Hello,

We rent out reception robots to shopping centres and trade fairs, and want one of our own: a wheeled guide robot with an upright touchscreen, a head that turns and nods, and two arms that only point the way. We would take 300 a year.

It works indoors, on dry or mopped floors, for seven hours between charges. It leads visitors at 1 m/s, up and down 1:12 ramps and over 10 mm lift sills. It must turn round in a 900 mm aisle and be no wider than 700 mm, no taller than 1.65 m and no heavier than 65 kg, since two people load it into a van.

It has to notice a stair edge ahead in time to stop, even going down a ramp, and stop when its base touches someone from any side. One stop button must halt everything; staff must then be able to push it away.

The screen is our stock item: 27 inch, 368 x 630 x 30 mm, 6 kg, VESA 100 with M4 threads. Its picture should lie between 450 mm and 1.25 m above the floor, so that wheelchair users reach it too.

Hired units get rough treatment. Children pull the arms and twist the head; nothing may break or lose its setting, and 80 N sideways at an arm's tip must not bend it. Our insurer pushes at shoulder height with 13 % of the weight, and the robot must not go over. An arm should rise 50 degrees within 1.5 s; the head should turn 40 degrees and nod 10 degrees each way. The battery and the scuffed panels near the floor must come off without dismantling the rest.

We aim at 6,000 euros to build, with tooling spread over three years. We assume the usual robot builder's shop: machining, welding, sheet metal and assembly in house, and suppliers for castings, plastics, printed parts, gears, electronics and finishing.

Regards

## Design

**What the floor and the children ask**

I aim at 50 kg, but a first tally with allowances comes to 58 kg, or 569 N, so the load cases use that. On a 1:12 ramp the slope pulls with 569 x 0.083 = 47 N. Pulling away at 1 m/s2 adds 58 N. The insurer's push is 0.13 x 569 = 74 N at shoulder height, 1,125 mm up. A sideways pull of 80 N on a 440 mm arm puts 35 N m into the shoulder. These cases settle the base and the joints.

**Turning in a 900 mm aisle**

Two driven wheels, 400 mm apart, stand near the middle of the base, with four swivel castors round them. The robot then turns in a circle of about 670 mm with its arms hanging. Driven wheels at the front with castors behind would be simpler. But with the axle 180 mm further forward, the rear corner would sweep a circle of about 980 mm, which is too wide.

Six wheels on a rigid base don't all touch the floor. At the foot of a 1:12 ramp a middle wheel hangs 195 / 12 / 2 = 8.1 mm clear. So each wheel sits in a milled aluminium slider on two hardened 12 mm rods, with 9 mm of droop. Four springs of about 55 N and the wheels' own 7 kg put some 290 N on the tyres. After 4 mm of upward travel the wheels bear rigidly, which props the robot against a push.

Hub motors save gearboxes and width. The ramp needs (47 + 58) x 0.07 / 2 = 3.7 N m a wheel, against 4 rated and 10 peak. At a 10 mm sill the front castors need about 150 N. Tyre grip at 0.8 gives 232 N and the motors' peak 286 N.

**Stopping before the stairs**

Each hub has a spring-applied 3 N m brake. Down the ramp the two leave 86 - 47 = 39 N to slow 58 kg, or 0.67 m/s2. From 1 m/s that takes 0.75 m, about 0.85 m with 0.1 s to react. Short-range drop sensors under the base see an edge far too late for that. Two range sensors therefore look out through the lidar's slot, dipped by 13 degrees, and meet the floor 1,080 mm ahead of the castors. Dipped by 16 degrees they would pass the plain slot, but see only 870 mm ahead, a mere 20 mm more than the robot needs. The flatter beams would graze the dome's lower edge, so a notch 6 mm high clears each. Behind, drop sensors guard only slow reversing.

The grey skirt is the bumper. It hangs on four rubber buffers, stands 3 mm proud of the band above, and trips a switch at a corner after about 2 mm. Its 3.5 mm of travel can't absorb a run at full speed, so the lidar and eight ultrasonic pairs must slow the robot first.

**A screen at two eye heights**

The screen's middle lies 821 mm up and leans back 10 degrees, toward a standing adult. Its picture runs from about 525 to 1,115 mm. It bolts to a plate in a welded frame of 19 mm square steel tube, which also carries shoulders and head. Load-bearing shells would save the frame, but then a cracked panel would take the screen's mounting with it. The battery lies between the wheels, where its 6.1 kg helps against tipping. Its 56 cells of 5 Ah stand in seven staggered rows of eight, which take 187 x 136 mm of the 200 x 150 mm case.

**Arms that give way**

Hanging the arm on the gear motor's own 8 mm shaft is the cheap layout. The sideways pull would stress it to 35,200 / 50 = 700 MPa. So the arm gets its own 15 mm steel shaft with an 8 mm bore, stressed to about 115 MPa where C45 yields at some 300, in two bearings 28 mm apart. Inside the arm, a 4.76 mm aluminium spine sees about 115 MPa beside its cable hole, against a yield of some 190.

A worm gear motor drives the shaft through equal 44-tooth gears. Taking the estimated 1.15 kg at mid-length, the raised arm needs 1.15 x 9.81 x 0.22 x 0.87 = 2.2 N m; the drive gives 3.3. The worm holds the arm without a brake, but a pull would strip it. The driven gear is therefore gripped between friction linings by a 600 N disc spring, and slips at 2 x 0.3 x 600 x 0.0117 = 4.2 N m, or about 10 N at the tip. The encoder reads the arm's shaft, after the clutch, so slipping loses no position. Tooth play of 0.2 mm shows as 4 mm at the tip, which is fine for pointing.

**A head that can be twisted**

The turn runs on a hollow sleeve in two 30 mm bearings, driven 3:1, with 1.9 N m; on an upright axis the head's weight asks for almost none of it. The nod has a worm motor and 3:1 gears for 1.4 N m, enough even if the weight of the head, an estimated 1.4 kg, lay 100 mm off its axis. Both slip near 2.8 N m and have encoders on the output side. Pins stop shoulders, turn and nod one degree past their ranges.

**Large shells without large tools**

The torso front is about 900 mm tall. Injection tools for such shells would weigh heavily on 900 robots, so the cost aim decides for vacuum-formed 3 mm ABS, with drafted walls and routed openings. Forming gives no bosses, so sawn blocks with inserts are bonded in. Head, arms and collar need bosses and fine edges, and are small enough to mould in ABS and polycarbonate at 2 to 2.5 mm.

Plates and brackets are laser cut and bent, which needs no tooling of their own. Where a bend would spoil a gear's centre distance, the hole is reamed afterwards. Shafts and hubs are turned, gears hobbed. Motors, brakes, encoders, sensors, computers, battery and castors are bought; the two circuit boards that join them are our own.

**Cables through moving joints**

Power climbs one rear post, data and the buttons' leads the other. Head leads pass through the neck's 22 mm bore and arm leads through the shoulder shafts. Neither arms nor head turn far, so slack loops replace slip rings. The wheel cables leave through hollow axles.

The stop button has two contacts. One cuts the wheels and drops their brakes, the other cuts the joint motors. A button beside it lifts the brakes while it is held.

**Building it and opening it again**

The chassis is built from the plate up: castors, wheel units, battery, then two decks with band and dome. The frame follows with screen and electronics, then the shoulder plate, front shell, arms, head and back. The skirt goes on last, with four screws from below.

A rear hatch reaches fuses and boards. With the back shell off, the battery lifts out through windows in both decks. Band and dome are closed rings, which look clean, but the torso must come off to change either.

**Against the brief**

- Width, height, aisle: met, at 610 of 700 mm, 1,500 of 1,650 mm and about 670 of 900 mm, or at most 760 mm with the castors further out.
- Mass: to be weighed; the tally gives 58 kg, or about 60 kg with a larger base.
- Screen: met, on VESA 100, with the picture at 525 to 1,115 mm, inside the 450 to 1,250 mm asked.
- Speed: met, 820 degrees/s on a 140 mm wheel is 1 m/s, and rated torque at that speed takes 4 x 14.3 = 57 W of the motor's 150.
- Ramps: to be tested; 3.7 of 4 N m would leave only 9 N for rolling drag, and pulling away uphill may lift the front castors, and braking downhill the rear ones. So the controller halves its 1 m/s2 for both. Pulling away then takes 47 + 29 = 76 N, or 2.7 N m a wheel, which leaves 38 N for drag; a mopped floor's grip gives 0.4 x 290 = 116 N. The brakes' own stop before a stair edge is harder, at 0.67 m/s2, and belongs to the same test.
- Sills: missed on mopped floors; at a mopped floor's grip of 0.4 the tyres hold only 116 N of the 150 N. The controller must take sills with a run-up: lifting the whole robot 10 mm takes 5.7 J, and at 1 m/s it carries 29 J. That is still to be tested.
- Seven hours: to be tested; aged to 80 %, and with 5 % kept for the brakes, the 40 Ah pack gives 0.95 x 0.8 x 1,008 / 105 = 7.3 h. A pack of 30 Ah would be some 1.5 kg lighter, but its 756 Wh / 105 W = 7.2 h when new would fall short with age. The 105 W are still to be measured.
- Stair edge: to be tested; down a ramp the robot needs 850 of the 1,080 mm, and with a larger base and its castors further out 920 of 1,050 mm. Mopped floors don't lengthen that, as the brakes' 86 N stay within the tyres' 116 N.
- Stop on touch: missed above the skirt, where nothing feels a touch. Contact strips round band and dome must stop it too; their fixing, leads and switching force are still to be worked out. The skirt's switches need about 50 N, which is to be tested.
- Stop button and pushing away: missed so far; the contacts and the release button provide for it, but our boards' circuits, which join them, are still to be drawn and tested. With a flat battery the brakes stay on, so at 5 % charge the base board must shut all else down, to keep two hours for them; the switches for that belong to its circuit, and are still to be drawn too.
- Insurer's push: missed with any safe margin; I estimate 75 N at the worst castor position, against 74 N. Castors 30 mm further out must add 569 x 0.03 / 1.125 = 15 N; the larger base and the longer droop that they need are still to be worked out, and the push is to be tested.
- Gestures: met; 50 degrees takes 1.04 of the 1.5 s, and the head turns 45 and nods 15 degrees each way, where 40 and 10 are asked.
- Pulling and twisting: clutches and encoders provide for it; slip torques, and hard pulls against the stop pins, are to be tested.
- 80 N sideways: to be tested; shaft and spine hold on paper, but the shoulder plate, the spine close round its hub and the shells' screws are not worked out.
- Skirt: met, with the robot raised or laid down. Battery: open; it comes out only once the back shell is off, by ten screws. Whether you count that as dismantling is still to be asked; if so, a battery door must be worked out. Band and dome: missed; both must be split into front and rear halves, with a seam. The dome's rear half, whose rim lies under the back shell, comes off after that shell. How the halves join, and how they pass frame and cables, is still to be worked out.
- 6,000 euros: not costed; parts, labour and a 900th of the tooling must be added up before release. Formed shells, untooled sheet parts and bought drives serve it.

The model below doesn't have the castors further out, the contact strips, the split band and dome or the boards' circuits yet. It can't be released until all of them are made, the battery's access and the cost are settled, and the tests above are passed.

design.py (build123d, millimetres) builds the pieces and their assembly, and ends with product, the parts list, where each made piece names the folder of its shop programs. Its other words: bodies: what moves as one, the first standing still; joins: how the copies of a body hold; joints: a tree, each at 0 in the pose drawn; stops: copies that meet at the end of a range; couples: gears, screws, belts and cables; rolls: how it runs on the floor; springs: their two ends; cables: drawn only; order: each copy with the way it comes from, and how far; show: about six seconds of the product at work; along: threaded on before the wire is fixed; yearly: how many are made in a year; spec: the ratings, loads, sizes and flows of such a product; drives: what moves each axis; tools: tool points with their payload. Part 1 of 6:

FILE: design.py
import math
from functools import cache

from build123d import *


# Mall reception and guide robot. It faces -y; the origin lies on the floor between the drive wheels.

# ---------------------------------------------------------------- axes
TRACK, WHEEL_D = 400, 140  # 5.5 inch hub motors
LEAN = 10  # the torso's front leans back
SCREEN_Y, SCREEN_Z = -91, 821  # middle of the screen's window, on the shell's face
SHOULDER_Y, SHOULDER_Z = 105, 1125
ARM_POSE, ARM_BACK, ARM_FORWARD = 10, 20, 60  # from hanging plumb
NECK_Y, NOD_Z = 100, 1322
NOD_POSE, NOD_RANGE, TURN_RANGE = 14, 15, 45
BRIM_TILT = 19  # the helmet's rim rises toward the face

# ---------------------------------------------------------------- base shells
FORMED = 3  # wall of the large vacuum-formed shells
CORNER_X, CORNER_Y, CORNER_R, BOW = 126, 149, 120, 9  # plan: corner arcs, and the half angle of the bowed sides
BASE_Y = 15  # the plan's middle: the base reaches further behind the wheels, under the torso's lean
SKIRT_Z0, SKIRT_Z1, SKIRT_DRAFT, SKIRT_R = 27, 97, 6, 16
SKIRT_PROUD = 3  # the skirt is the bumper: a wall or a leg meets it before the band
BAND_Z0, SLOT_Z0, BAND_Z1, BAND_DRAFT, BAND_R = 98.5, 212, 232, 2, 8
SLOT_END_Y, SLOT_RAMP, LEDGE = -30, 24, 66
SONAR_Z, SONAR_D, SONAR_PITCH, SONAR_ROUND = 142, 10, 20, (-242, -139, -46, 46, 139, 242)  # six pairs, measured round the band
REAR_SONAR_ROUND, DOCK_EYE_Z = (-170, 170), 122  # two more pairs and the dock's receiver look backward
DOME_Z0 = 233
DOME = [(254, -260.5, DOME_Z0, 290.5, DOME_Z0), (253.5, -260, 247, 290, 247), (253, -259.5, 262, 289.5, 262), (248, -247, 287, 281, 283),
        (240, -215, 313, 261, 299), (234, -178, 335, 241, 309), (229, -152, 358, 226, 315)]  # half width; front y, z; rear y, z
DOME_SHOULDER = [(225, -143, 214, 5), (219, -136, 207, 1), (210, -127, 198, 0)]  # half width, front y, rear y, depth under the flat top
DOME_OPENING = [(0, -178.5), (196.5, -182), (215.5, -160.5), (218.5, 10), (200, 10), (156, 180), (0, 180)]

# ---------------------------------------------------------------- torso shells: x across, v up the screen, w out of it
TORSO_TOP, CHEST_R, BACK_Y = 1200, 90, 195
FACE_HALF, SIDE_HALF, SIDE_DRAFT, EDGE_R = 194, 211, 2, 8
SEAM_DEPTH, SEAM_GAP, FRONT_V0, BACK_V0 = 175, 0.4, -526, -435
BACK_TAPER, BACK_DROP, BACK_R = 14, 3, 36
VIEW_W, VIEW_H, VIEW_MARGIN, BEZEL_W, BEZEL_DEPTH, BEZEL_R = 336, 598, 1.5, 6.5, 5, 4
WINDOW_W, WINDOW_H = VIEW_W + 2 * VIEW_MARGIN, VIEW_H + 2 * VIEW_MARGIN
DEPTH_V, DEPTH_W, DEPTH_H, DEPTH_LENSES = -348, 128, 32, (-30, 0, 30)
DEPTH_OPENING = 112, 26  # one slot passes the whole view of all three lenses
MIC_V, MIC_W, MIC_H = 341, 110, 7
RAIL_V0, RAIL_W, RAIL_T = -436, 20, 4
GLOW_V0, GLOW_V1, GLOW_DEPTH, GLOW_W, GLOW_T = -385, 275, 33, 16, 7
COLLAR_HALF, COLLAR_Y0, COLLAR_Y1, COLLAR_Z0, COLLAR_Z1, COLLAR_RING_R, COLLAR_TOP = 117, 2, 172, 1206, 1221, 67, 1225
COLLAR_SEAM = 0.8  # width and depth of the line down its front
NECK_COVER_R, NECK_TOP, BALL_R, BALL_CUT, NECK_WALL = 59, 1247, 95, 34, 2

# ---------------------------------------------------------------- head, about the nod axis, z square to the helmet's rim
MOULDED = 2.5  # wall of the mouldings
BLEND = MOULDED / 2  # in the inside corners between their walls
HELMET = [(50, 158, -154, 122), (70, 155, -150, 119), (98, 144, -139, 108), (126, 121, -120, 86), (149, 87, -93, 53), (162, 47, -61, 18), (167, 6, -28, -17)]  # z, half width, front y, rear y
CROWN_Z, CROWN_T, CROWN_GLUE = 138, 1.4, 0.2  # the cap on the helmet: its edge, wall and bond line
FACE = [(-92, 58, -58, 86), (-76, 80, -80, 95), (-57, 96, -96, 102), (-30, 113, -111, 107), (10, 129, -126, 111), (57, 137, -137, 114), (65, 138, -139, 115)]
FACE_RIM, CHIN_Z, THROAT_R = 57, -60, 80
VISOR_Y, VISOR_Z0, VISOR_HALF, VISOR_LEAN, VISOR_R, VISOR_LAP, VISOR_T = -60, -2, 100.5, 18.5, 12, 6, 2  # the window's outline at that y
VISOR_FOCUS = 130  # its walls flare from this y, so that the edges of shell and visor are blunt at the temples
FACE_CAMERA_Z, VISOR_EYE = 13, 10  # the camera's opening
EAR_X, EAR_Y, EAR_Z, EAR_TILT = 122, -8, 14, 12
EAR_D, EAR_H, EAR_CAP_D, EAR_CAP_T, EAR_PITCH = 92, 26, 56, 2, 24

# ---------------------------------------------------------------- arm: s down from the shoulder, z outward from the seam
ARM_X = 254
ARM = [(-58, 4, 2, 2), (-54, 20, 11, 12), (-40, 39, 22, 26), (-15, 52, 31, 33), (15, 56, 36, 33), (50, 57, 39, 27), (100, 56, 41, 20), (180, 53, 40, 17),
       (280, 45, 33, 16), (370, 31, 21, 15), (422, 19, 11, 12), (438, 11, 6, 7), (444, 2, 1.5, 1.5)]  # s, half width, height outward, height inward
ARM_SPLIT = 37  # white root above, lit diffuser below
ARM_GAP = 0.7  # the seam between the halves; it clears their gates' vestiges, which stand 0.5 at most
PAD_S0, PAD_R0, PAD_S1, PAD_R1, PAD_Z = -12, 26, 296, 12, 43
LIGHT_T, COVER_T = 6, 2
ARM_SCREWS = [-27, 27, 75, 190, 296]
HUB_D, HUB_ACCESS = 38, 36
SHUT_OFF = 5  # lean of the hub's window, where the mould's halves shut on each other

# ---------------------------------------------------------------- inside
GAUGE_18, GAUGE_14, GAUGE_13, GAUGE_11, PLATE_T = 1.21, 1.9, 2.28, 3.04, 4.76  # stock sheet
CLEAR = {3: 3.4, 4: 4.5, 5: 5.5, 6: 6.6}  # clearance holes
CLINCH_HOLE, CLINCH_STANDOFF_HOLE, RIVET_NUT_HOLE, INSERT_HOLE = {3: 4.2, 4: 5.4, 6: 8.7}, 4.2, 6, 5
EDGE, FINE_EDGE = 0.5, 0.3  # lead-in chamfers
SEAT_FIT, PIN_FIT = 0.01, 0.03  # so much under size: a bearing's seat in aluminium (K7), and the hole that holds an m6 dowel pin
SLOT_PLAY = 0.8  # of two dowels the second stands in a slot, so much longer than wide, that points to the first
BLOCK, BLOCK_L, BLOCK_HOLE = 16, 22, 13  # fixing block, bonded into the formed shells

# chassis
CHASSIS_Z = 80  # the castors' height
CHASSIS_TOP = CHASSIS_Z + PLATE_T
DECK_TOP = SLOT_Z0 - FORMED
DECK_Z = DECK_TOP - GAUGE_11
UPPER_Z = DECK_TOP + 30
UPPER_TOP = UPPER_Z + GAUGE_11
CASTOR_X, CASTOR_Y, CASTOR_BOLTS, CASTOR_TRAIL, CASTOR_WHEEL_D, CASTOR_ROOM = 142, 195, 48, 22, 63, 118  # about the plan's middle
WHEEL_W, AXLE_D, AXLE_FLAT = 45, 14, 13
BRAKE_D, BRAKE_T, BRAKE_WALL = 72, 15, 3  # under a cover on the hub motor's outer side
ROD_X, ROD_Y, ROD_D, ROD_TOP_D, PILLAR_D, TAP_DEPTH = 157, 38, 12, 15.875, 15.875, 12
PILLAR_X, PILLAR_YS = 147, (-130, 110)  # the front pair stands ahead of the frame's lower bar, so that a straight driver reaches its screws
ROD_SPIGOT, ROD_SPIGOT_L, ROD_RELIEF = 8, 2.5, (11.4, 2)
SLIDER_W, SLIDER_L, SLIDER_H, SLIDER_LUG, SLIDER_DROP, SLIDER_R, SLIDER_WINDOW = 28, 106, 60, 32, 15, 7, 25
# The droop follows the foot of a 1:12 ramp (8.2) and a 12.7 mm step (7.5). Past the bump the wheels bear rigidly: on a sill, and against a push from the side.
DROOP, BUMP, BUSH_D, BUSH_L = 9, 4, 21, 57  # LM12LUU
WELL_X0, WELL_X1, HUB_LEAD_X = 102, 187, 110  # the slider's well reaches so far in that the hub motor's cable hangs free of its edge
WASHER = 24, 13, 2.5  # ISO 7089 M12
SLIDER_Z = CHASSIS_TOP + DROOP
# 55 N each as fitted, which puts half the weight on the tyres. On a level floor the castors stay down to 1.5 m/s2; the controller keeps to 1, and on ramps to 0.5.
SPRING_WIRE, SPRING_D, SPRING_COILS, SPRING_FREE = 2.2, 22, 8, 64
SPRING_Z = SLIDER_Z + SLIDER_H + WASHER[2]
SPRING_L = DECK_Z - SPRING_Z
BATTERY_W, BATTERY_L, BATTERY_H, STRAP_W, STRAP_Y, STRAP_SCREW_X, BATTERY_TRAY_W = 150, 200, 90, 30, 45, 90, 200
BATTERY_SOCKET, BATTERY_HANDLE, TRAY_LIP, TRAY_FLARE = (-60, 80), (100, 20, 28), 20, (5, 9)
FOAM_W, FOAM_FREE, FOAM_T, FOAM_X = 25, 6, 4, 58  # each strap presses on the battery through a foam pad beside each leg: its thickness when free, and as fitted
STRAP_H = BATTERY_H + FOAM_T
BATTERY_WAY, BATTERY_WAY_Y = (206, 218), 3  # window in both decks
DRIVER_Y, BASE_BOARD_Y, CONVERTER_Y, AIR_WAY, AIR_WAY_Y = -178, 168, -175, (170, 90), 165
BASE_BOARD_SIZE, JOINT_BOARD_SIZE, BOARD_T, BOARD_LIFT, BOARD_EDGE = (160, 100), (150, 90), 1.6, 8, 5
BASE_PLUGS = {"battery": (-66, -20), "wheels": (-66, 18), "switch": (-26, -44), "joints": (-14, -43), "converter": (1, -43), "loads": (24, -44), "wheel bus": (48, -44), "bus": (64, -44),
              "socket": (-3, -29.5), "contacts": (-3, -16.5), "right edge": (44, -31), "left edge": (58, -31), "right drop": (30, -19), "front drop": (44, -19), "left drop": (58, -19),
              "stop": (20, -7), "release": (32, -7), "sonars": (48, -7), "bumper": (66, -7)}
JOINT_PLUGS = {"left motor": (-57, 36), "nod motor": (-36, 36), "turn motor": (-15, 36), "right motor": (6, 36), "right encoder": (22, 36), "turn encoder": (38, 36), "nod encoder": (54, 36),
               "left encoder": (67, 18), "bus": (67, -2), "supply": (-66, -18), "stop": (-66, 2), "left fan": (-54, -36), "right fan": (-41, -36), "left bar": (-26, -36),
               "left arm": (-13, -36), "left ear": (0, -36), "right ear": (13, -36), "right arm": (26, -36), "right bar": (39, -36)}
FUSE_AT, FUSE_PEG = (-45.5, -20), 2.4
LIDAR_Y, LIDAR_Z, LIDAR_D, LIDAR_H, LIDAR_SCREW_X = -155, 191, 76, 41, 56  # it scans 31 above its base
# The edge sensors look through the lidar's slot, and meet the floor 1080 ahead of the castors. Notches in the dome's edge clear their beams.
# With 0.1 s to react, the brakes stop it from 1 m/s in 440 on a level floor, dry or mopped, and in 850 down a 1:12 ramp.
EDGE_X, EDGE_Y, EDGE_TOE, EDGE_DIP, EDGE_FOOT, EDGE_FLANGE, EDGE_UP, EDGE_NOTCH, EDGE_RISE = 66, -158, 12, 13, 20, 21, 12, 30, 6
# The skirt hangs on four rubber buffers. Pushed 2 from any side, which takes about 50 N, it trips a switch at a corner; then it stops on the chassis plate's rim.
BUMPER_TRAVEL, BUMPER_TOE, BUMPER_PRESET = 3.5, 18, 2  # at rest it holds each lever in by so many degrees
# Each switch is swung about its outer screw until it trips with the skirt's corner 1.5 in; the inner screw stands in a wide hole, and a nut clamps it there.
BUMP_SET_HOLE, BUMP_WASHER = 5.5, (9, 3.2, 0.8)  # ISO 7093 M3
CONTACT_SLEEVE, CONTACT_WASHER, WAVE_WASHER = (6, 3.2, FORMED), (9, 3.2, 0.8), (7, 3.2, 0.5)  # ISO 7093 and DIN 137 M3
GROMMET_D, CABLE_BUSH_D, CONTACT_Z, CONTACT_L, CONTACT_W, CONTACT_PITCH = 30, 12, (150, 178), 110, 12, 80
SWITCH_ROUND, SOCKET_ROUND, SWITCH_Z, SWITCH_HOLE, SOCKET_HOLE = -100, 100, 165, 23, 16.5

# frame
TUBE, TUBE_WALL, TUBE_R = 19.05, 1.5, 2
SCREEN_W, SCREEN_H, SCREEN_T, GLASS_DEPTH, VESA = 368, 630, 30, 12.5, 100  # VESA 100, M4
GASKET_W, GASKET_T, GASKET_BACK = 10, 6, 0.3  # the bezel's lip squeezes its inner edge to 4
DEPTH_DIP, DEPTH_KNEE_V, DEPTH_UP, DEPTH_FLANGE, DEPTH_FOOT, DEPTH_BRACKET_W = 30, DEPTH_V + 5, 15.5, 25.5, 26, 70  # it sees the floor from 300 ahead of the skirt
SEAM_V, SEAM_L, SEAM_LAP, SEAM_SCREW, SEAM_PITCH = -120, 540, 24, 13, 240
BAR_DEPTH = GLASS_DEPTH + SCREEN_T + GAUGE_14
POST_DEPTH = BAR_DEPTH + 1.5 * TUBE
RIVET_NUT_HEAD = 1
TRAY_DEPTH = POST_DEPTH + TUBE / 2 + RIVET_NUT_HEAD
FRONT_POST_X, REAR_POST_X, FRONT_BAR_V, FRONT_BAR_HALF, REAR_BAR_Z, REAR_BAR_HALF, BACK_SCREW_X = 100, 135, (-400, 185), 206, (448, 935), 140, 100
REAR_BAR_Y = BACK_Y - FORMED - RIVET_NUT_HEAD - TUBE / 2
REAR_POST_Y = REAR_BAR_Y - TUBE
SHELF_Z = 1046  # underside of the shoulder plate
SHELF_TOP, POST_Z0, POST_Z1 = SHELF_Z + PLATE_T, UPPER_TOP + PLATE_T, SHELF_Z - PLATE_T
SHELF_HALF, SHELF_Y0, SHELF_Y1 = 201, 6, 177
SCREEN_PLATE_W, TRAY_W, TRAY_V0, TRAY_V1 = 130, 220, -345, 110
COMPUTER_V, PANEL_BOARD_AT, AMPLIFIER_AT, JOINT_BOARD_V = -240, (-30, -85), (68, -85), 35
HATCH_Z, HATCH_W, HATCH_H, HATCH_LAP = 688, 260, 440, 20
FAN_HOLES, SPEAKER_HOLES, STOP_Z, STOP_HOLE, RELEASE_X, RELEASE_HOLE = 71.5, 63, 995, 22.3, 60, 16.2

# gearing and joints
MODULE, BACKLASH, FACE_WIDTH = 1, 0.1, 6
SHOULDER_TEETH, WHEEL_TEETH, PINION_TEETH = 44, 66, 22
CENTRES = MODULE * (WHEEL_TEETH + PINION_TEETH) / 2  # the same for 44 : 44
SHAFT_D, SHAFT_BORE, SHAFT_FLAT, SHAFT_X0, FLANGE_X0, FLANGE_X1, FLANGE_PCD, SPIGOT_D = 15, 8, 14, 114, 201, 209, 26, 14
HOUSING_X0, HOUSING_X1, HOUSING_W, HOUSING_CROWN, HOUSING_SEAT, HOUSING_LIP = 158, 200, 60, 22, 28, 24.5
BEARING_W, SHOULDER_BEARING_X, CLUTCH_X, CLUTCH_D, FRICTION_T = 7, (161, 189), 136.5, 30, 1  # 6902
RING_T, RING_LAP, RUN_OUT = PLATE_T, 3, 1.6  # a pressure ring laps its shaft's threaded end, which leaves the nut 2.8 of thread to take up
STOP_R, ARM_PIN_D, ARM_PIN_DEPTH, PIN_D, MOTOR_X, MOTOR_BRACKET_W, MOTOR_FOOT = 24, 6, 14, 4, 125.5, 86, 26
PILOT_FIT = 0.03  # so much over size: the reamed hole that centres a gear motor's boss, or slips over a dowel pin
NECK_HOUSING_D, NECK_HOUSING_TOP, SHELF_BORE, NECK_SEAT, NECK_LIP, NECK_PCD = 57.15, 1110, 35, 42, 38.5, 50
NECK_BEARING_Z, SLEEVE_D, SLEEVE_SEAT, SLEEVE_BORE, SLEEVE_Z0, SLEEVE_Z1 = (1054, 1097), 32, 30, 22.225, 1025, 1239  # 6806
SLEEVE_PLAY = 0.06  # it is turned so much under the bores of encoder and hub
TURN_SPIGOT, TURN_FLAT, TURN_PITCH, TURN_LINING_D, TURN_RING_D, TURN_COLLAR_L, TURN_CLUTCH_L = 10, 9, 0.75, 18, 21, 6, 24
NECK_GEAR_Z, NECK_STOP_R, NECK_HUB_D, NECK_FLANGE_D, NECK_HUB_Z0, NECK_SET_Z = 1030, 25, 42, 60, 1209, 1232
FORK_SPACER = 8, 4.3, 2 * NECK_WALL  # it carries the fork's screws through both skins
SLEEVE_FLAT, SLEEVE_FLAT_W, NECK_PIN_Z = 0.8, 9.525, 1039
FORK_HALF, FORK_L, FORK_R, FORK_CROWN, FORK_FLARE_H, NOD_SEAT, NOD_AXLE_D, NOD_AXLE_L = 36, 66, 20, 15, 28, 19, 8, 125  # F698
NOD_GEAR_X, NOD_PCD, NOD_HUB_D, NOD_DISC_D, NOD_DISC_Z, NOD_CLUTCH_L, YOKE_W = 45.5, 28, 18, 62, -3.5, 31, 48
BRIDGE_Z, BRIDGE_W, BRIDGE_END_W, TONGUE_W, TONGUE_Y, TONGUE_Z0 = 58, 64, 40, 70, -78, 2
HELMET_STANDOFF = 60
HELMET_POST_Z = BRIDGE_Z + GAUGE_13 + HELMET_STANDOFF
EYES_Z, FACE_LENS = 55, (14, 16)
ENCODERS = {"Shoulder": (SHAFT_D, 44, 37), "Turn": (SLEEVE_D, 58, NECK_PCD), "Nod": (NOD_AXLE_D, 36, 29)}  # bore, case, screw circle
ENCODER_T = 9

# bought units
CASTOR_T, CASTOR_RACE, CASTOR_RACE_H, CASTOR_HUB, CASTOR_AXLE = 2, 40, 8, 25, 6
RIM_D, STATOR_D, AXLE_BORE, FLANGE_T = 116, 100, 7, 2
DRIVER_SIZE, CONVERTER_SIZE, DROP_SIZE, EDGE_SIZE, DEPTH_CAMERA_SIZE = (150, 97, 31), (74, 74, 32), (38, 14, 34), (38, 14, 20), (90, 25, 25)
COMPUTER_SIZE, PANEL_BOARD_SIZE, AMPLIFIER_SIZE, EYES_SIZE, FACE_CAMERA_SIZE = (170, 170), (120, 100), (46, 70), (140, 60, 8), (32, 16, 12)
WORM_MOTORS = {8: (58, 40, 33, 18, 31.5, 52, 13, 1), 6: (46, 32, 25, 14.5, 24.4, 31, 10, 0.8)}  # by the shaft: gearbox, shaft from its end, can, bush
WORM_THREADS, WORM_SHAFTS, TURN_SHAFT = {8: (4, 6), 6: (3, 5)}, {8: (8, 15, 7, 12), 6: (6, 14, 5.5, 11)}, (6, 21, 5.5, 12)  # shaft, its length, flat, its length
TURN_MOTOR_D, TURN_MOTOR_OFF, TURN_MOTOR_L, TURN_BOSS = 37, 7, 63.3, 12
BEARINGS = {"Shoulder": (SHAFT_D, 19.2, HOUSING_SEAT, BEARING_W), "Neck": (SLEEVE_SEAT, 34.2, NECK_SEAT, BEARING_W), "Nod": (NOD_AXLE_D, 11.5, NOD_SEAT, 6)}
NOD_FLANGE = 22, 1.5  # F698
NOD_SHIM = 14, NOD_AXLE_D + 0.1, 1.4  # DIN 988 8 x 14, stacked to leave 0.2 of end play at most
DISC_SPRING, TURN_DISC_SPRING = (28, 14.2, 0.8), (20, 10.2, 0.5)  # DIN 2093 C 28 and C 20, 1.8 and 1.15 high when free
SHOULDER_DISC_H, NOD_DISC_H, TURN_DISC_H = 1.4, 1.58, 0.82  # 600, 400 and 220 N: on two linings the clutches slip at 4.2, 2.8 and 0.95 N m
BUFFER_D, BUFFER_H, BUFFER_PLATE, BUFFER_STUD, BUFFER_TAP = 15, 15, 1.5, 10, 4  # M4
V3_SIZE, V3_HOLES, V3_HINGE, V3_PLUNGER = (27.8, 15.9, 10.3), [(-11.1, 5.15), (11.1, -5.15)], (-11.5, 8.2), 6.3  # V3 microswitch
V3_TAB, V3_COMMON, V3_CLOSED, V3_OPEN = (8, 0.5, 4.8), -9, 4.5, -1.5
V3_LEVER, V3_BLADE, V3_TILT, V3_SWING = 50, (0.4, 0.5, 4.4), 6.9, 6.8  # the blade: off its hinge, thickness, width
NECK_PLUG, ARM_PLUG = (20, 18, 32), (10, 8, 32)  # body, coupling thread, length; they pass the neck's sleeve and the arm's hub
RELEASE_BARREL, RELEASE_THREAD_L, RELEASE_HEAD, RELEASE_HEAD_H, RELEASE_CAP, RELEASE_TRAVEL = 16, 15, 18, 2, 12, 2.5
RELEASE_DEPTH, RELEASE_TABS, RELEASE_TAB_L, RELEASE_PANEL = 26, (-4, 0, 4), 7, 2
FAN_SIDE, FAN_T, FAN_FLANGE, FAN_HUB, SPEAKER_SIDE, SPEAKER_T = 80, 25, 4, 35, 78, 38
AERIAL_AT, AERIAL_SIZE, STRIP_W, STRIP_T, STRIP_Y = (70, 1085), (80, 20, 1), 10, 2, 12
CLIP_BORE, CLIP_T, CLIP_Z, TERMINAL_T, TERMINAL_L, TERMINAL_BARREL = 12, 1.5, (400, 700, 930), 0.75, 15, 3.3
PAD_STRIP, BLADE_STRIP, EAR_RING = (22, 272), (60, 290), (60, 46)
HEADS = {"ISO4762": {3: (5.5, 3), 4: (7, 4), 5: (8.5, 5), 6: (10, 6)}, "ISO7380": {3: (5.7, 1.65), 4: (7.6, 2.2), 6: (10.5, 3.3)},
         "ISO10642": {3: (6.7, 1.85)}, "WOOD": {3: (6, 1.5)}, "TAPPING": {2.9: (5.5, 2.4)}}
NUTS, CLINCH_BODY, HEXAGON = {3: (5.5, 2.4), 4: (7, 3.2), 10: (16, 5), 12: (18, 6), 14: (21, 7)}, {3: (6.3, 1.5), 4: (7.9, 2), 6: (11, 4)}, {3: 5.5, 4: 7, 6: 10}
STUDS = {3: (6, 6), 4: (8, 12), 6: (10, 12)}  # standoffs: stud, tapped depth

UP = (Align.CENTER, Align.CENTER, Align.MIN)
DOWN = (Align.CENTER, Align.CENTER, Align.MAX)
SIDES = (-1, 1)


def sin(degrees):
    return math.sin(math.radians(degrees))


def cos(degrees):
    return math.cos(math.radians(degrees))


def tan(degrees):
    return math.tan(math.radians(degrees))


def grid(xs, ys):
    return [(x, y) for y in ys for x in xs]


def both(*points):
    """Each point and its mirror image across x = 0."""
    return [(side * x, y) for x, y in points for side in SIDES]


def ring_of(d, count, start=0):
    return [(d / 2 * cos(start + 360 * k / count), d / 2 * sin(start + 360 * k / count)) for k in range(count)]


TORSO = Location((0, SCREEN_Y, SCREEN_Z), (90 - LEAN, 0, 0))
FLOOR = TORSO.inverse()  # the product's frame, seen from the torso
HEAD = Location((0, NECK_Y, NOD_Z), (-NOD_POSE - BRIM_TILT, 0, 0))
LEVEL = Rot(BRIM_TILT, 0, 0)  # the upright face's frame, seen from the head
CHEST_V = (TORSO_TOP - CHEST_R - SCREEN_Z + CHEST_R * sin(LEAN)) / cos(LEAN)  # where the front starts to curve over


def on_torso(y, z):
    """v and w of a place in the product's frame."""
    p = (FLOOR * Pos(0, y, z)).position
    return p.Y, p.Z


def even(rows, count):
    """Rows at even steps, on curves that pass through the given ones and never overshoot them."""
    steps = [math.dist(a, b) for a, b in zip(rows, rows[1:])]
    rates = [[(v - u) / h for u, v in zip(a, b)] for a, b, h in zip(rows, rows[1:], steps)]
    slopes = [rates[0], *([2 * p * q / (p + q) if p * q > 0 else 0 for p, q in zip(a, b)] for a, b in zip(rates, rates[1:])), rates[-1]]
    out = []
    for i in range(count):
        s, k = i * sum(steps) / (count - 1), 0
        while k < len(steps) - 1 and s > steps[k]:
            s, k = s - steps[k], k + 1
        t, h = s / steps[k], steps[k]
        out.append([(1 + 2 * t) * (1 - t) ** 2 * a + t * (1 - t) ** 2 * h * p + t * t * (3 - 2 * t) * b + t * t * (t - 1) * h * q
                    for a, b, p, q in zip(rows[k], rows[k + 1], slopes[k], slopes[k + 1])])
    return out


def inset(rows, wall):
    """Rows of (place along the body, sizes across it), moved in square to the surface."""
    out = []
    for k, row in enumerate(rows):
        a, b = rows[max(k - 1, 0)], rows[min(k + 1, len(rows) - 1)]
        along, across = b[0] - a[0], [abs(v) - abs(u) for u, v in zip(a[1:], b[1:])]
        mean = sum(across) / len(across)
        out.append([row[0] + wall * mean / math.hypot(along, mean), *(v - math.copysign(1, v) * wall * along / math.hypot(along, mean) for v in row[1:])])
    return [new for new, old in zip(out, rows) if all(a * b > 0 and abs(a) > 0.8 for a, b in zip(new[1:], old[1:]))]


def ovoid(rows, wall=0):
    """A smooth body through level ellipses: z, half width, front y, rear y."""
    mid = (rows[-1][2] + rows[-1][3]) / 2
    fine = inset(even([(z, a, y0 - mid, y1 - mid) for z, a, y0, y1 in rows], 18), wall)
    return Solid.make_loft([Wire(Edge.make_ellipse((y1 - y0) / 2, a, Plane((0, mid + (y0 + y1) / 2, z), x_dir=(0, 1, 0), z_dir=(0, 0, 1)))) for z, a, y0, y1 in fine])


def moulding(outer, room, inside, outside):
    """A shell: its outer body, less the room with the bosses that stand in it, less the holes that come from outside."""
    with BuildPart() as shell:
        add(outer)
        add(room.cut(*inside) if inside else room, mode=Mode.SUBTRACT)
        if outside:
            add(outside, mode=Mode.SUBTRACT)
    return shell.part


def peg(d, z0, z1, x=0, y=0, draft=1):
    """A drafted boss or core pin, d across at z0 and wider toward z1."""
    return Solid.make_cone(d / 2, d / 2 + abs(z1 - z0) * tan(draft), abs(z1 - z0), Plane((x, y, z0), z_dir=(0, 0, 1 if z1 > z0 else -1)))


# hole patterns
CASTORS = grid((-CASTOR_X, CASTOR_X), (BASE_Y - CASTOR_Y, BASE_Y + CASTOR_Y))
CASTOR_SCREWS = [(x + u * CASTOR_BOLTS / 2, y + v * CASTOR_BOLTS / 2) for x, y in CASTORS for u, v in grid(SIDES, SIDES)]
RODS = [(side * ROD_X, y) for side in SIDES for y in (-ROD_Y, ROD_Y)]
PILLARS = grid((-PILLAR_X, PILLAR_X), PILLAR_YS)
SKIRT_SCREWS = both((208, -98), (208, 128))
STRAP_SCREWS = grid((-STRAP_SCREW_X, STRAP_SCREW_X), (-STRAP_Y, STRAP_Y))
DRIVER_HOLES, CONVERTER_HOLES, DROP_HOLES = grid((-70, 70), (-30, 30)), both((32, 0)), both((15, 0))
DROP_SENSORS = [(0, -222), *both((80, 260))]  # the rear pair guards its slow way back onto the dock
EDGE_FOOT_SCREWS = both((12, EDGE_FOOT - 7))
LEDGE_SCREWS, LEDGE_POSTS, SCREW_WAY = both((100, -206), (200, -75)), both((95, 236), (200, 92)), 10  # the way passes a screw and its driver
LIDAR_HOLES, LIDAR_SCREWS = ring_of(56, 4, 45), grid((-LIDAR_SCREW_X, LIDAR_SCREW_X), (LIDAR_Y - 22, LIDAR_Y + 22))
GROMMETS, DROP_LEADS, ARM_LEADS = both((98, 140)), [(122, -100), (0, 235)], [(0, 0), (50, 0)]
SHELF_SCREWS, HOUSING_SCREWS, MOTOR_FOOT_SCREWS = both((82, 60), (82, 120)), (-20, 20), (-33, 33)
VESA_HOLES, DEPTH_CAMERA_HOLES, DEPTH_FOOT_SCREWS = grid((-VESA / 2, VESA / 2), (-VESA / 2, VESA / 2)), both((22.5, 0)), both((24, DEPTH_KNEE_V - DEPTH_FOOT + 7))
TRAY_SCREWS = grid((-FRONT_POST_X, FRONT_POST_X), (TRAY_V0 + 25, TRAY_V1 - 25))
COMPUTER_HOLES = [(-78.65, 74.84), (78.83, 51.98), (-78.65, -80.1), (78.83, -80.1)]  # Mini-ITX
PANEL_BOARD_HOLES, AMPLIFIER_HOLES = grid((-55, 55), (-45, 45)), [(-18, -30), (18, 30)]
BACK_SCREWS = grid((-BACK_SCREW_X, BACK_SCREW_X), REAR_BAR_Z)
HATCH_SCREWS = grid((HATCH_LAP / 2 - HATCH_W / 2, HATCH_W / 2 - HATCH_LAP / 2), (-185, 185))
FANS, SPEAKERS = both((50, 145)), both((50, -135))
WORM_HOLES = {8: grid((-35, 13), (-15, 15)), 6: grid((-25, 8), (-9, 9))}  # by the gear motor's shaft
TURN_MOTOR_HOLES = [(x, y - TURN_MOTOR_OFF) for x, y in ring_of(31, 3, 30)]
YOKE_SCREWS, EYES_HOLES, FACE_CAMERA_HOLES = grid((-34, 34), (-14, 14)), both((25, EYES_Z)), both((13, FACE_CAMERA_Z))
FORK_SCREWS, NECK_HOUSING_SCREWS, NECK_SET_ANGLES = ring_of(NECK_PCD, 4), ring_of(NECK_PCD + 0.5, 4), (45, 135)
FORK_PINS = ring_of(NECK_PCD, 4, 45)[:2]  # the fork goes on one way only


def board_holes(size):
    return grid((BOARD_EDGE - size[0] / 2, size[0] / 2 - BOARD_EDGE), (BOARD_EDGE - size[1] / 2, size[1] / 2 - BOARD_EDGE)) + [(0, 0)]


def encoder_screws(joint):
    return ring_of(ENCODERS[joint][2], 2, 90)


def moved(points, x, y):
    return [(u + x, v + y) for u, v in points]


def holes(points, d):
    """Round holes in the sketch that is being drawn."""
    with Locations(*points):
        Circle(d / 2, mode=Mode.SUBTRACT)


def bores(places, d, depth):
    """Round holes in the part that is being built, each going down its place's z."""
    with Locations(*places):
        Cylinder(d / 2, depth, align=DOWN, mode=Mode.SUBTRACT)


def bent(points, t, radius):
    """The section of bent sheet whose left face runs through the points; radius is inside the bends."""
    ways = [(Vector(b) - Vector(a)).normalized() for a, b in zip(points, points[1:])]
    rights = [Vector(w.Y, -w.X) for w in ways]
    other = [Vector(p) + (a + b) * (t / (1 + a.dot(b))) for p, a, b in zip(points, [rights[0], *rights], [*rights, rights[-1]])]
    with BuildSketch() as section:
        Polygon(*points, *[(p.X, p.Y) for p in other[::-1]], align=None)
        for k in range(1, len(points) - 1):
            leftward = ways[k - 1].cross(ways[k]).Z > 0
            for corner, inside in ((points[k], leftward), (other[k], not leftward)):
                fillet(section.vertices().sort_by_distance(corner)[0], radius if inside else radius + t)
    return section.sketch.face() if section.sketch.face().normal_at().Z > 0 else -section.sketch.face()


def turned_line(steps, way, edge):
    """The (r, z) corners of steps (diameter, from, to) outside (1) or in a bore (-1), with the free edges broken."""
    points = []
    for k, (d, z0, z1) in enumerate(steps):
        for z, near, toward in ((z0, steps[k - 1] if k else None, 1), (z1, steps[k + 1] if k + 1 < len(steps) else None, -1)):
            free = edge and (near is None or way * (d - near[0]) > 4 * edge)
            points += [(d / 2 - way * edge, z), (d / 2, z + toward * edge)][::toward] if free else [(d / 2, z)]
    return points


def turned(outside, inside=(), edge=EDGE):
    """A round piece along z."""
    core = turned_line(inside, -1, edge) if inside else [(0, outside[0][1]), (0, outside[-1][2])]
    with BuildPart() as piece:
        with BuildSketch(Plane.XZ):
            Polygon(*turned_line(outside, 1, edge), *core[::-1], align=None)
        revolve(axis=Axis.Z)
    return piece.part


def radial(r, z, angle=0):
    """A place on a round face, with its z pointing out."""
    return Rot(0, 0, angle) * Pos(r, 0, z) * Rot(0, 90, 0)


FLIP = Rot(180, 0, 0)
BACK = Pos(0, BACK_Y, 0) * Rot(0, 0, 180) * Rot(90, 0, 0)  # on the flat of the back: y up, z out of it
HATCH = BACK * Pos(0, HATCH_Z, 0)
TRAY = TORSO * Pos(0, 0, -TRAY_DEPTH) * Rot(0, 180, 0)  # on the rear of the front posts: z toward the hatch
NECK = Pos(0, NECK_Y, 0)
NOD_ENDS = [Rot(0, 90 * side, 0) for side in SIDES]  # z outward along the nod axis

# ================================================================ base shells
def plan(grow=0, middle=BASE_Y):
    """The base from above: four corner arcs joined by bowed sides."""
    r = CORNER_R + grow
    side, end = (CORNER_X + r * cos(BOW), CORNER_Y + r * sin(BOW)), (CORNER_X + r * sin(BOW), CORNER_Y + r * cos(BOW))
    with BuildSketch() as outline:
        with BuildLine():
            RadiusArc((side[0], -side[1]), side, -(r + CORNER_Y / sin(BOW)))
            RadiusArc((-side[0], side[1]), (-side[0], -side[1]), -(r + CORNER_Y / sin(BOW)))
            RadiusArc(end, (-end[0], end[1]), -(r + CORNER_X / sin(BOW)))
            RadiusArc((-end[0], -end[1]), (end[0], -end[1]), -(r + CORNER_X / sin(BOW)))
            for sx, sy in grid(SIDES, SIDES):
                RadiusArc((sx * side[0], sy * side[1]), (sx * end[0], sy * end[1]), -r * sx * sy)
        make_face()
    return Pos(0, middle) * outline.sketch


def on_band(along, z, rear=False):
    """A place on the band's face, so far round from the middle of its front or rear: z points out, y up."""
    r = CORNER_R - (z - BAND_Z0) * tan(BAND_DRAFT)
    big = r + CORNER_X / sin(BOW)
    past = abs(along) - big * math.radians(BOW)
    turn = math.degrees(abs(along) / big) if past < 0 else BOW + math.degrees(past / r)
    x, y = (big * sin(turn), CORNER_Y - CORNER_X / tan(BOW) + big * cos(turn)) if past < 0 else (CORNER_X + r * sin(turn), CORNER_Y + r * cos(turn))
    side = math.copysign(1, along)
    return Pos(0, BASE_Y) * Rot(0, 0, 180 * rear) * Pos(side * x, -y, z) * Rot(0, 0, side * turn) * Rot(90 - BAND_DRAFT, 0, 0)


FRONT_SONARS, REAR_SONARS = [on_band(along, SONAR_Z) for along in SONAR_ROUND], [on_band(along, SONAR_Z, rear=True) for along in REAR_SONAR_ROUND]
SONAR_PLACES, DOCK_EYE = FRONT_SONARS + REAR_SONARS, on_band(0, DOCK_EYE_Z, rear=True)


def skirt_grow(z, wall):
    """How far the skirt's outer face, or that behind so much wall, lies outside the plan at that height."""
    return SKIRT_PROUD + (z - SKIRT_Z1) * tan(SKIRT_DRAFT) - wall / cos(SKIRT_DRAFT)


@cache
def skirt_body(wall=0, past=0):
    with BuildPart() as body:
        for z in (SKIRT_Z1 + past, SKIRT_Z0 + wall):
            with BuildSketch(Plane.XY.offset(z)):
                add(plan(skirt_grow(z, wall)))
        loft(ruled=True)
        fillet(body.faces().sort_by(Axis.Z)[0].edges(), SKIRT_R - wall)
    return body.part


@cache
def band_body(wall=0, past=0):
    """The sensor band. Its top steps down in front, to open the lidar's slot."""
    shift = wall * tan(math.degrees(math.atan2(BAND_Z1 - SLOT_Z0, SLOT_RAMP)) / 2)
    with BuildPart() as body:
        for z in (BAND_Z0 - past, BAND_Z1 + 10):
            with BuildSketch(Plane.XY.offset(z)):
                add(plan((BAND_Z0 - z) * tan(BAND_DRAFT) - wall / cos(BAND_DRAFT)))
        loft(ruled=True)
        with BuildSketch(Plane.YZ) as step:
            Polygon((-300, SLOT_Z0 - wall), (SLOT_END_Y + shift, SLOT_Z0 - wall), (SLOT_END_Y + SLOT_RAMP + shift, BAND_Z1 - wall), (330, BAND_Z1 - wall), (330, 300), (-300, 300), align=None)
            fillet(step.vertices().sort_by(Axis.X)[2], 2 * BAND_R + wall)
            fillet(step.vertices().sort_by(Axis.X)[4], 2 * BAND_R - wall)
        extrude(amount=300, both=True, mode=Mode.SUBTRACT)
        fillet([e for e in body.edges() if e.bounding_box().min.Z > SLOT_Z0 - wall - 1 and e.bounding_box().size.Y > 0.1], BAND_R - wall)
    return body.part


@cache
def dome_body(wall=0, past=0):
    """The dome, lofted through rings of the plan's shape. Its flat top lies square to the screen, under the back shell."""
    top = lambda y, depth: SCREEN_Z + (BACK_V0 - 1 - depth) / cos(LEAN) - (y - SCREEN_Y) * tan(LEAN)
    rows = even([[2 * u - v for u, v in zip(*DOME[:2])], *DOME, *[(a, y0, top(y0, d), y1, top(y1, d)) for a, y0, y1, d in DOME_SHOULDER]], 73)
    for _ in range(10):  # faired
        rows[1:-1] = [[(u + 2 * v + w) / 4 for u, v, w in zip(*near)] for near in zip(rows, rows[1:], rows[2:])]
    rim, size = plan(middle=0).wire(), plan(middle=0).bounding_box().max
    start = rim.param_at_point((0, size.Y, 0))
    spots = [rim.position_at((start + k / 64) % 1) for k in range(64)]
    rings = [[Vector(a * p.X / size.X, (y0 + y1) / 2 + (y1 - y0) / 2 * p.Y / size.Y, (z0 + z1) / 2 + (z1 - z0) / 2 * p.Y / size.Y) for p in spots] for a, y0, z0, y1, z1 in rows[::3]]
    if wall:
        def inward(i, k):
            normal = (rings[i][(k + 1) % 64] - rings[i][k - 1]).cross(rings[min(i + 1, len(rings) - 1)][k] - rings[max(i - 1, 0)][k]).normalized()
            return normal * -math.copysign(wall, normal.dot(rings[i][k] - Vector(0, 0, DOME_Z0)))
        down = Vector(0, -sin(LEAN), -cos(LEAN)) * wall
        rings = [[p + (down if i == len(rings) - 1 else inward(i, k)) for k, p in enumerate(ring)] for i, ring in enumerate(rings)]
        rings[0] = [Vector(p.X, p.Y, rows[0][2]) for p in rings[0]]
    body = Solid.make_loft([Wire(Edge.make_spline(ring, periodic=True, parameters=list(range(65)))) for ring in rings])
    return body.split(Plane.XY.offset(DOME_Z0 - past))


def dome_opening():
    with BuildSketch() as opening:
        Polygon(*DOME_OPENING, *[(-x, y) for x, y in DOME_OPENING[-2:0:-1]], align=None)
        fillet([v for v in opening.vertices() if abs(v.X) > 1], 7)
    return opening.sketch


def make_dome():
    with BuildPart() as dome:
        add(dome_body())
        add(dome_body(FORMED, 2), mode=Mode.SUBTRACT)
        with BuildSketch(Plane.XY.offset(DOME_Z0 + 30)):
            add(dome_opening())  # the torso stands in it
        extrude(amount=200, mode=Mode.SUBTRACT)
        for seat in EDGE_SEATS:  # notches over the edge sensors' beams
            with BuildSketch(Plane(lift(DOME_Z0) * seat * Rot(90, 0, 0))):
                RectangleRounded(EDGE_NOTCH, 2 * EDGE_RISE, 3)
            extrude(amount=CORNER_R, mode=Mode.SUBTRACT)
    return dome.part


# ================================================================ torso shells
def chest(inward, past):
    """The torso from the side (v, w): straight up the front, then over the chest to a level top."""
    r, deep = CHEST_R - inward, SEAM_DEPTH + 40
    crest = (CHEST_V + r * cos(LEAN), -CHEST_R + r * sin(LEAN))
    with BuildSketch() as profile:
        with BuildLine():
            Polyline(crest, (crest[0] + (deep + crest[1]) * tan(LEAN), -deep), (FRONT_V0 - past, -deep), (FRONT_V0 - past, -inward), (CHEST_V, -inward))
            RadiusArc((CHEST_V, -inward), crest, r)
        make_face()
    return profile.sketch


def side_x(depth):
    return SIDE_HALF + depth * tan(SIDE_DRAFT)


@cache
def front_body(wall=0, past=0):
    bevel, half = 30, FACE_HALF - wall * tan(22.5)
    with BuildPart() as body:
        for x, inward in ((-half - bevel, bevel), (-half, 0), (half, 0), (half + bevel, bevel)):
            with BuildSketch(Plane.YZ.offset(x)):
                add(chest(wall + inward, past))
        loft(ruled=True)  # bevelled edges, for the rails
        with BuildSketch(Plane.XZ):
            Polygon(*[(s * (side_x(d) - wall), -d) for s, d in ((-1, -1), (-1, SEAM_DEPTH + past), (1, SEAM_DEPTH + past), (1, -1))], align=None)
        extrude(amount=600, both=True, mode=Mode.INTERSECT)
        ends = [body.faces().sort_by(axis)[0] for axis in (Axis.Y, Axis.Z)]
        fillet([e for e in body.edges() if e.bounding_box().size.X < 10 and not any(e in f.edges() for f in ends)], EDGE_R - wall)
        lip = BEZEL_DEPTH + wall * math.hypot(BEZEL_W, BEZEL_DEPTH) / BEZEL_W
        for z in (1, -lip - 1):  # the screen lies in a bevelled recess
            grow = (z + lip) * BEZEL_W / BEZEL_DEPTH
            with BuildSketch(Plane.XY.offset(z)):
                RectangleRounded(WINDOW_W + 2 * grow, WINDOW_H + 2 * grow, BEZEL_R + grow)
        loft(ruled=True, mode=Mode.SUBTRACT)
        fillet(body.faces().sort_by(Axis.Z)[-1].inner_wires()[0].edges(), EDGE_R - wall)
    return body.part


@cache
def back_body(wall=0, past=0):
    seam_v = CHEST_V + (CHEST_R - (CHEST_R - SEAM_DEPTH) * sin(LEAN)) / cos(LEAN)
    with BuildPart() as body:
        with BuildSketch(Plane.XZ):
            Polygon(*[(s * (side_x(SEAM_DEPTH) - d * tan(BACK_TAPER) - wall / cos(BACK_TAPER)), -SEAM_DEPTH - d) for s, d in ((-1, -60), (-1, 260), (1, 260), (1, -60))], align=None)
        extrude(amount=600, both=True)
        split(bisect_by=Plane((0, seam_v - wall, -SEAM_DEPTH), z_dir=(0, -cos(BACK_DROP), sin(BACK_DROP))))
        split(bisect_by=Plane(FLOOR * Location((0, BACK_Y - wall, 0), (90, 0, 0))))
        split(bisect_by=Plane((0, BACK_V0 - past, 0), z_dir=(0, 1, 0)))
        ends = [body.faces().sort_by(Axis.Y)[0], body.faces().sort_by(Axis.Z)[-1]]
        edges = [e for e in body.edges() if not any(e in f.edges() for f in ends)]
        fillet(edges, BACK_R - wall)
        split(bisect_by=Plane.XY.offset(past - SEAM_DEPTH - SEAM_GAP), keep=Keep.BOTTOM)
    return body.part


def rail_section(side):
    """Across the rail: x outward from the face's edge, y out of the face."""
    middle = (SIDE_HALF - FACE_HALF) / math.sqrt(2) + 0.5
    corners = [(-RAIL_W / 2, 0), (RAIL_W / 2, 0), (RAIL_W / 2, RAIL_T / 2), (RAIL_W / 4, RAIL_T), (-RAIL_W / 4, RAIL_T), (-RAIL_W / 2, RAIL_T / 2)]
    return [(side * (middle + a + b) / math.sqrt(2), (b - middle - a) / math.sqrt(2)) for a, b in corners]


RAIL_RUN = SEAM_DEPTH - CHEST_R + CHEST_R * sin(LEAN) - 4  # straight, over the shoulder


def edge_rail(side):
    crest = Vector(0, CHEST_V + CHEST_R * cos(LEAN), -CHEST_R + CHEST_R * sin(LEAN))
    with BuildPart() as rail:
        with BuildLine() as path:
            Line((0, RAIL_V0, 0), (0, CHEST_V, 0))
            TangentArc((0, CHEST_V, 0), crest, tangent=(0, 1, 0))
            Line(crest, crest + Vector(0, sin(LEAN), -cos(LEAN)) * RAIL_RUN)
        with BuildSketch(Plane.XZ.offset(-RAIL_V0)):
            Polygon(*rail_section(side)[::side], align=None)
        sweep(path=path.line)
    return rail.part


def make_right_rail():
    return edge_rail(-1)


def make_left_rail():
    return edge_rail(1)


def torso_top(lift=0):
    """All that lies under the top of the chest, for the collar to sit on."""
    y = (TORSO * Pos(0, CHEST_V, -CHEST_R)).position.Y
    with BuildPart() as under:
        with BuildSketch(Plane.YZ):
            with Locations((y + 200 - CHEST_R, TORSO_TOP - 200)):
                RectangleRounded(400 + 2 * lift, 400 + 2 * lift, CHEST_R + lift)
        extrude(amount=200, both=True)
    return under.part


def collar_body(wall=0):
    slope = math.degrees(math.atan2(COLLAR_Z1 - COLLAR_Z0, COLLAR_Y1 - COLLAR_Y0))
    with BuildPart() as body:
        with BuildSketch(Plane.XY.offset(TORSO_TOP - 30)):
            with Locations((0, (COLLAR_Y0 + COLLAR_Y1) / 2)):
                RectangleRounded(2 * (COLLAR_HALF + 1 - wall), COLLAR_Y1 - COLLAR_Y0 + 2 - 2 * wall, 14 - wall)
        extrude(amount=70, taper=3)
        split(bisect_by=Plane((0, COLLAR_Y0, COLLAR_Z0 - wall), z_dir=(0, sin(slope), -cos(slope))))
        fillet(body.faces().sort_by(Axis.Z)[-1].edges(), 6 - wall)
        with Locations((0, NECK_Y, TORSO_TOP)):  # round seat under the neck
            Cone(COLLAR_RING_R - wall, COLLAR_RING_R - 3 - wall, COLLAR_TOP - TORSO_TOP - wall, align=UP)
        foot = body.edges(Select.NEW)
        fillet(body.faces().sort_by(Axis.Z)[-1].edges(), 3.5 - wall)
        fillet(foot, BLEND + wall)
    return body.part


COLLAR_SCREWS, COLLAR_BORE = both((42, NECK_Y)), 48  # under the neck cover


def collar_seam():
    with BuildPart() as seam:
        with BuildSketch(Plane.XZ.offset(10 - COLLAR_Y0)):
            Polygon(*[(side * (COLLAR_SEAM / 2 + rise * tan(0.6)), TORSO_TOP + rise) for side, rise in ((-1, -20), (1, -20), (1, 30), (-1, 30))], align=None)
        extrude(amount=-(NECK_Y - COLLAR_RING_R - COLLAR_Y0 + 8))
        add(collar_body(), mode=Mode.INTERSECT)
        add(collar_body(COLLAR_SEAM), mode=Mode.SUBTRACT)
        add(torso_top(), mode=Mode.SUBTRACT)
    return seam.part


def collar_parts():
    with BuildPart() as room:
        add(collar_body(MOULDED))
        add([peg(13, TORSO_TOP, COLLAR_TOP, *at) for at in COLLAR_SCREWS], mode=Mode.SUBTRACT)  # the screws' bosses
        fillet(room.edges(Select.NEW), BLEND)
    holes = [peg(9, TORSO_TOP + MOULDED, COLLAR_TOP + 1, *at) + peg(4.5, TORSO_TOP, TORSO_TOP + 4, *at) for at in COLLAR_SCREWS]
    return collar_body() - torso_top(), room.part, [], [*holes, collar_seam(), peg(COLLAR_BORE, COLLAR_TOP - MOULDED, COLLAR_TOP + 1, 0, NECK_Y)]


def make_collar():
    return moulding(*collar_parts())

def neck_cover_body(wall=0, past=0):
    height = NECK_TOP - COLLAR_TOP - 1
    with BuildPart() as body:
        with Locations((0, 0, -wall)):
            Cone(NECK_COVER_R - wall + past * tan(5), NECK_COVER_R - wall - (height - wall) * tan(5), height - wall + past, align=DOWN)
        fillet(body.faces().sort_by(Axis.Z)[-1].edges(), 5 - wall)
    return body.part


def neck_ball_body(wall=0, past=0):
    """A zone of a ball about the nod axis, which closes the head's throat at every angle."""
    with BuildPart() as body:
        with BuildSketch(Plane.XZ) as profile:
            Circle(BALL_R - wall)
            with Locations((0, NECK_TOP - NOD_Z + wall)):
                Rectangle(BALL_R, NOD_Z - NECK_TOP - BALL_CUT - wall + past, align=Align.MIN, mode=Mode.INTERSECT)
            fillet(profile.vertices().group_by(Axis.Y)[0].sort_by(Axis.X)[-1], 6 - wall)
        revolve(axis=Axis.Z)
    return body.part


# ================================================================ head shells
EAR = Pos(EAR_X, EAR_Y, EAR_Z) * Rot(0, 90 + EAR_TILT, 0)  # the ear's seat: z out of it, x down
EARS = [EAR, Pos(-EAR_X, EAR_Y, EAR_Z) * Rot(0, 0, 180) * Rot(0, 90 + EAR_TILT, 0)]
EAR_SCREWS = [(0, -EAR_PITCH / 2), (0, EAR_PITCH / 2)]
EAR_LEAD = (18, 0)  # hole for the light's lead
HELMET_POSTS = grid((-100, 100), (-30, 14))


@cache
def face_body(wall=0):
    with BuildPart() as body:
        add(ovoid(FACE, wall))
        split(bisect_by=Plane(LEVEL * Pos(0, 0, CHIN_Z + wall)))
        for seat in EARS:
            split(bisect_by=Plane(seat * Pos(0, 0, -wall)), keep=Keep.BOTTOM)
    return body.part


def visor_window(grow=0):
    with BuildPart() as window:
        for y in (-20, -160):
            flare = (VISOR_FOCUS - y) / (VISOR_FOCUS - VISOR_Y)
            with BuildSketch(Plane(LEVEL * Pos(0, y, 0) * Rot(90, 0, 0))) as outline:
                with Locations((0, VISOR_Z0 - grow)):
                    Trapezoid(2 * (flare * VISOR_HALF + grow + 140 * tan(VISOR_LEAN)), 140, 90 - VISOR_LEAN, rotation=180, align=(Align.CENTER, Align.MAX))
                fillet(outline.vertices().group_by(Axis.Y)[0], flare * VISOR_R + grow)
        loft(ruled=True)
    return window.part


def below_rim(shape):
    return shape.solid().split(Plane.XY.offset(FACE_RIM), Keep.BOTTOM)


def face_parts():
    throat = Solid.extrude(Face(Wire(Edge.make_circle(THROAT_R, Plane(LEVEL * Pos(0, 0, CHIN_Z + MOULDED))))), (0, 0, -6))
    with BuildPart() as room:
        add(face_body(MOULDED))
        fillet(room.faces().filter_by(GeomType.PLANE).sort_by(Axis.Z)[0].edges(), 2 * BLEND)  # round the chin's floor
    return below_rim(face_body()), room.part, [], [throat]


def make_face_shell():
    with BuildPart() as shell:
        add(moulding(*face_parts()))
        add(visor_window(), mode=Mode.SUBTRACT)
        for seat in EARS:
            with Locations(seat):
                with Locations(*EAR_SCREWS):
                    Cylinder(1.7, 10, mode=Mode.SUBTRACT)
                with Locations(EAR_LEAD):
                    Cylinder(3, 10, mode=Mode.SUBTRACT)
    return shell.part


def visor_parts():
    return below_rim(face_body(MOULDED + 0.15)), face_body(MOULDED + 0.15 + VISOR_T), [], []


VISOR_HOLE, VISOR_HOLE_DEPTH = LEVEL * Rot(90, 0, 0) * Pos(0, FACE_CAMERA_Z, 115), 10


def make_visor():
    with BuildPart() as visor:
        add(moulding(*visor_parts()))
        add(visor_window(VISOR_LAP), mode=Mode.INTERSECT)
        bores([VISOR_HOLE], VISOR_EYE, VISOR_HOLE_DEPTH)
    return visor.part


def helmet_body(wall=0):
    """It runs on past the rim."""
    return ovoid([(HELMET[0][0] - 8, HELMET[0][1] + 0.4, HELMET[0][2] - 0.6, HELMET[0][3] + 0.4), *HELMET], wall)


def helmet_parts():
    bosses = [peg(9.5, HELMET_POST_Z, 160, *at, draft=0.6) - peg(5, HELMET_POST_Z + 9, HELMET_POST_Z - 1, *at, draft=0.01) - peg(4.3, HELMET_POST_Z + 25, HELMET_POST_Z, *at, draft=0.6) for at in HELMET_POSTS]
    return helmet_body().split(Plane.XY.offset(HELMET[0][0])), helmet_body(MOULDED), bosses, []


def make_helmet():
    return moulding(*helmet_parts())


def crown_body(wall=0, past=0):
    return helmet_body(wall - CROWN_T - CROWN_GLUE).split(Plane.XY.offset(CROWN_Z - past))


def make_crown_cap():
    with BuildPart() as cap:
        add(crown_body())
        add(crown_body(CROWN_T, 2), mode=Mode.SUBTRACT)
    return cap.part


def ear_body(wall=0):
    with BuildPart() as body:
        with BuildSketch(Plane.XZ) as profile:
            Polygon((0, -wall), (EAR_D / 2 - wall / 2, -wall), (EAR_D / 2 - 8 - wall * 0.7, EAR_H - EAR_CAP_T - wall), (0, EAR_H - EAR_CAP_T - wall), align=None)
            fillet(profile.vertices().group_by(Axis.Y)[-1].sort_by(Axis.X)[-1], 9 - wall)
        revolve(axis=Axis.Z)
    return body.part


def ear_parts():
    holes = [peg(6.4, MOULDED, EAR_H, *at) + peg(3.4, 0, 4, *at) for at in EAR_SCREWS]
    return ear_body(), ear_body(MOULDED), [peg(10.4, 0, EAR_H, *at) for at in EAR_SCREWS], holes


def make_ear():
    return moulding(*ear_parts())


def make_ear_cap():
    with BuildPart() as cap:
        Cylinder(EAR_CAP_D / 2, EAR_CAP_T, align=UP)
    return cap.part
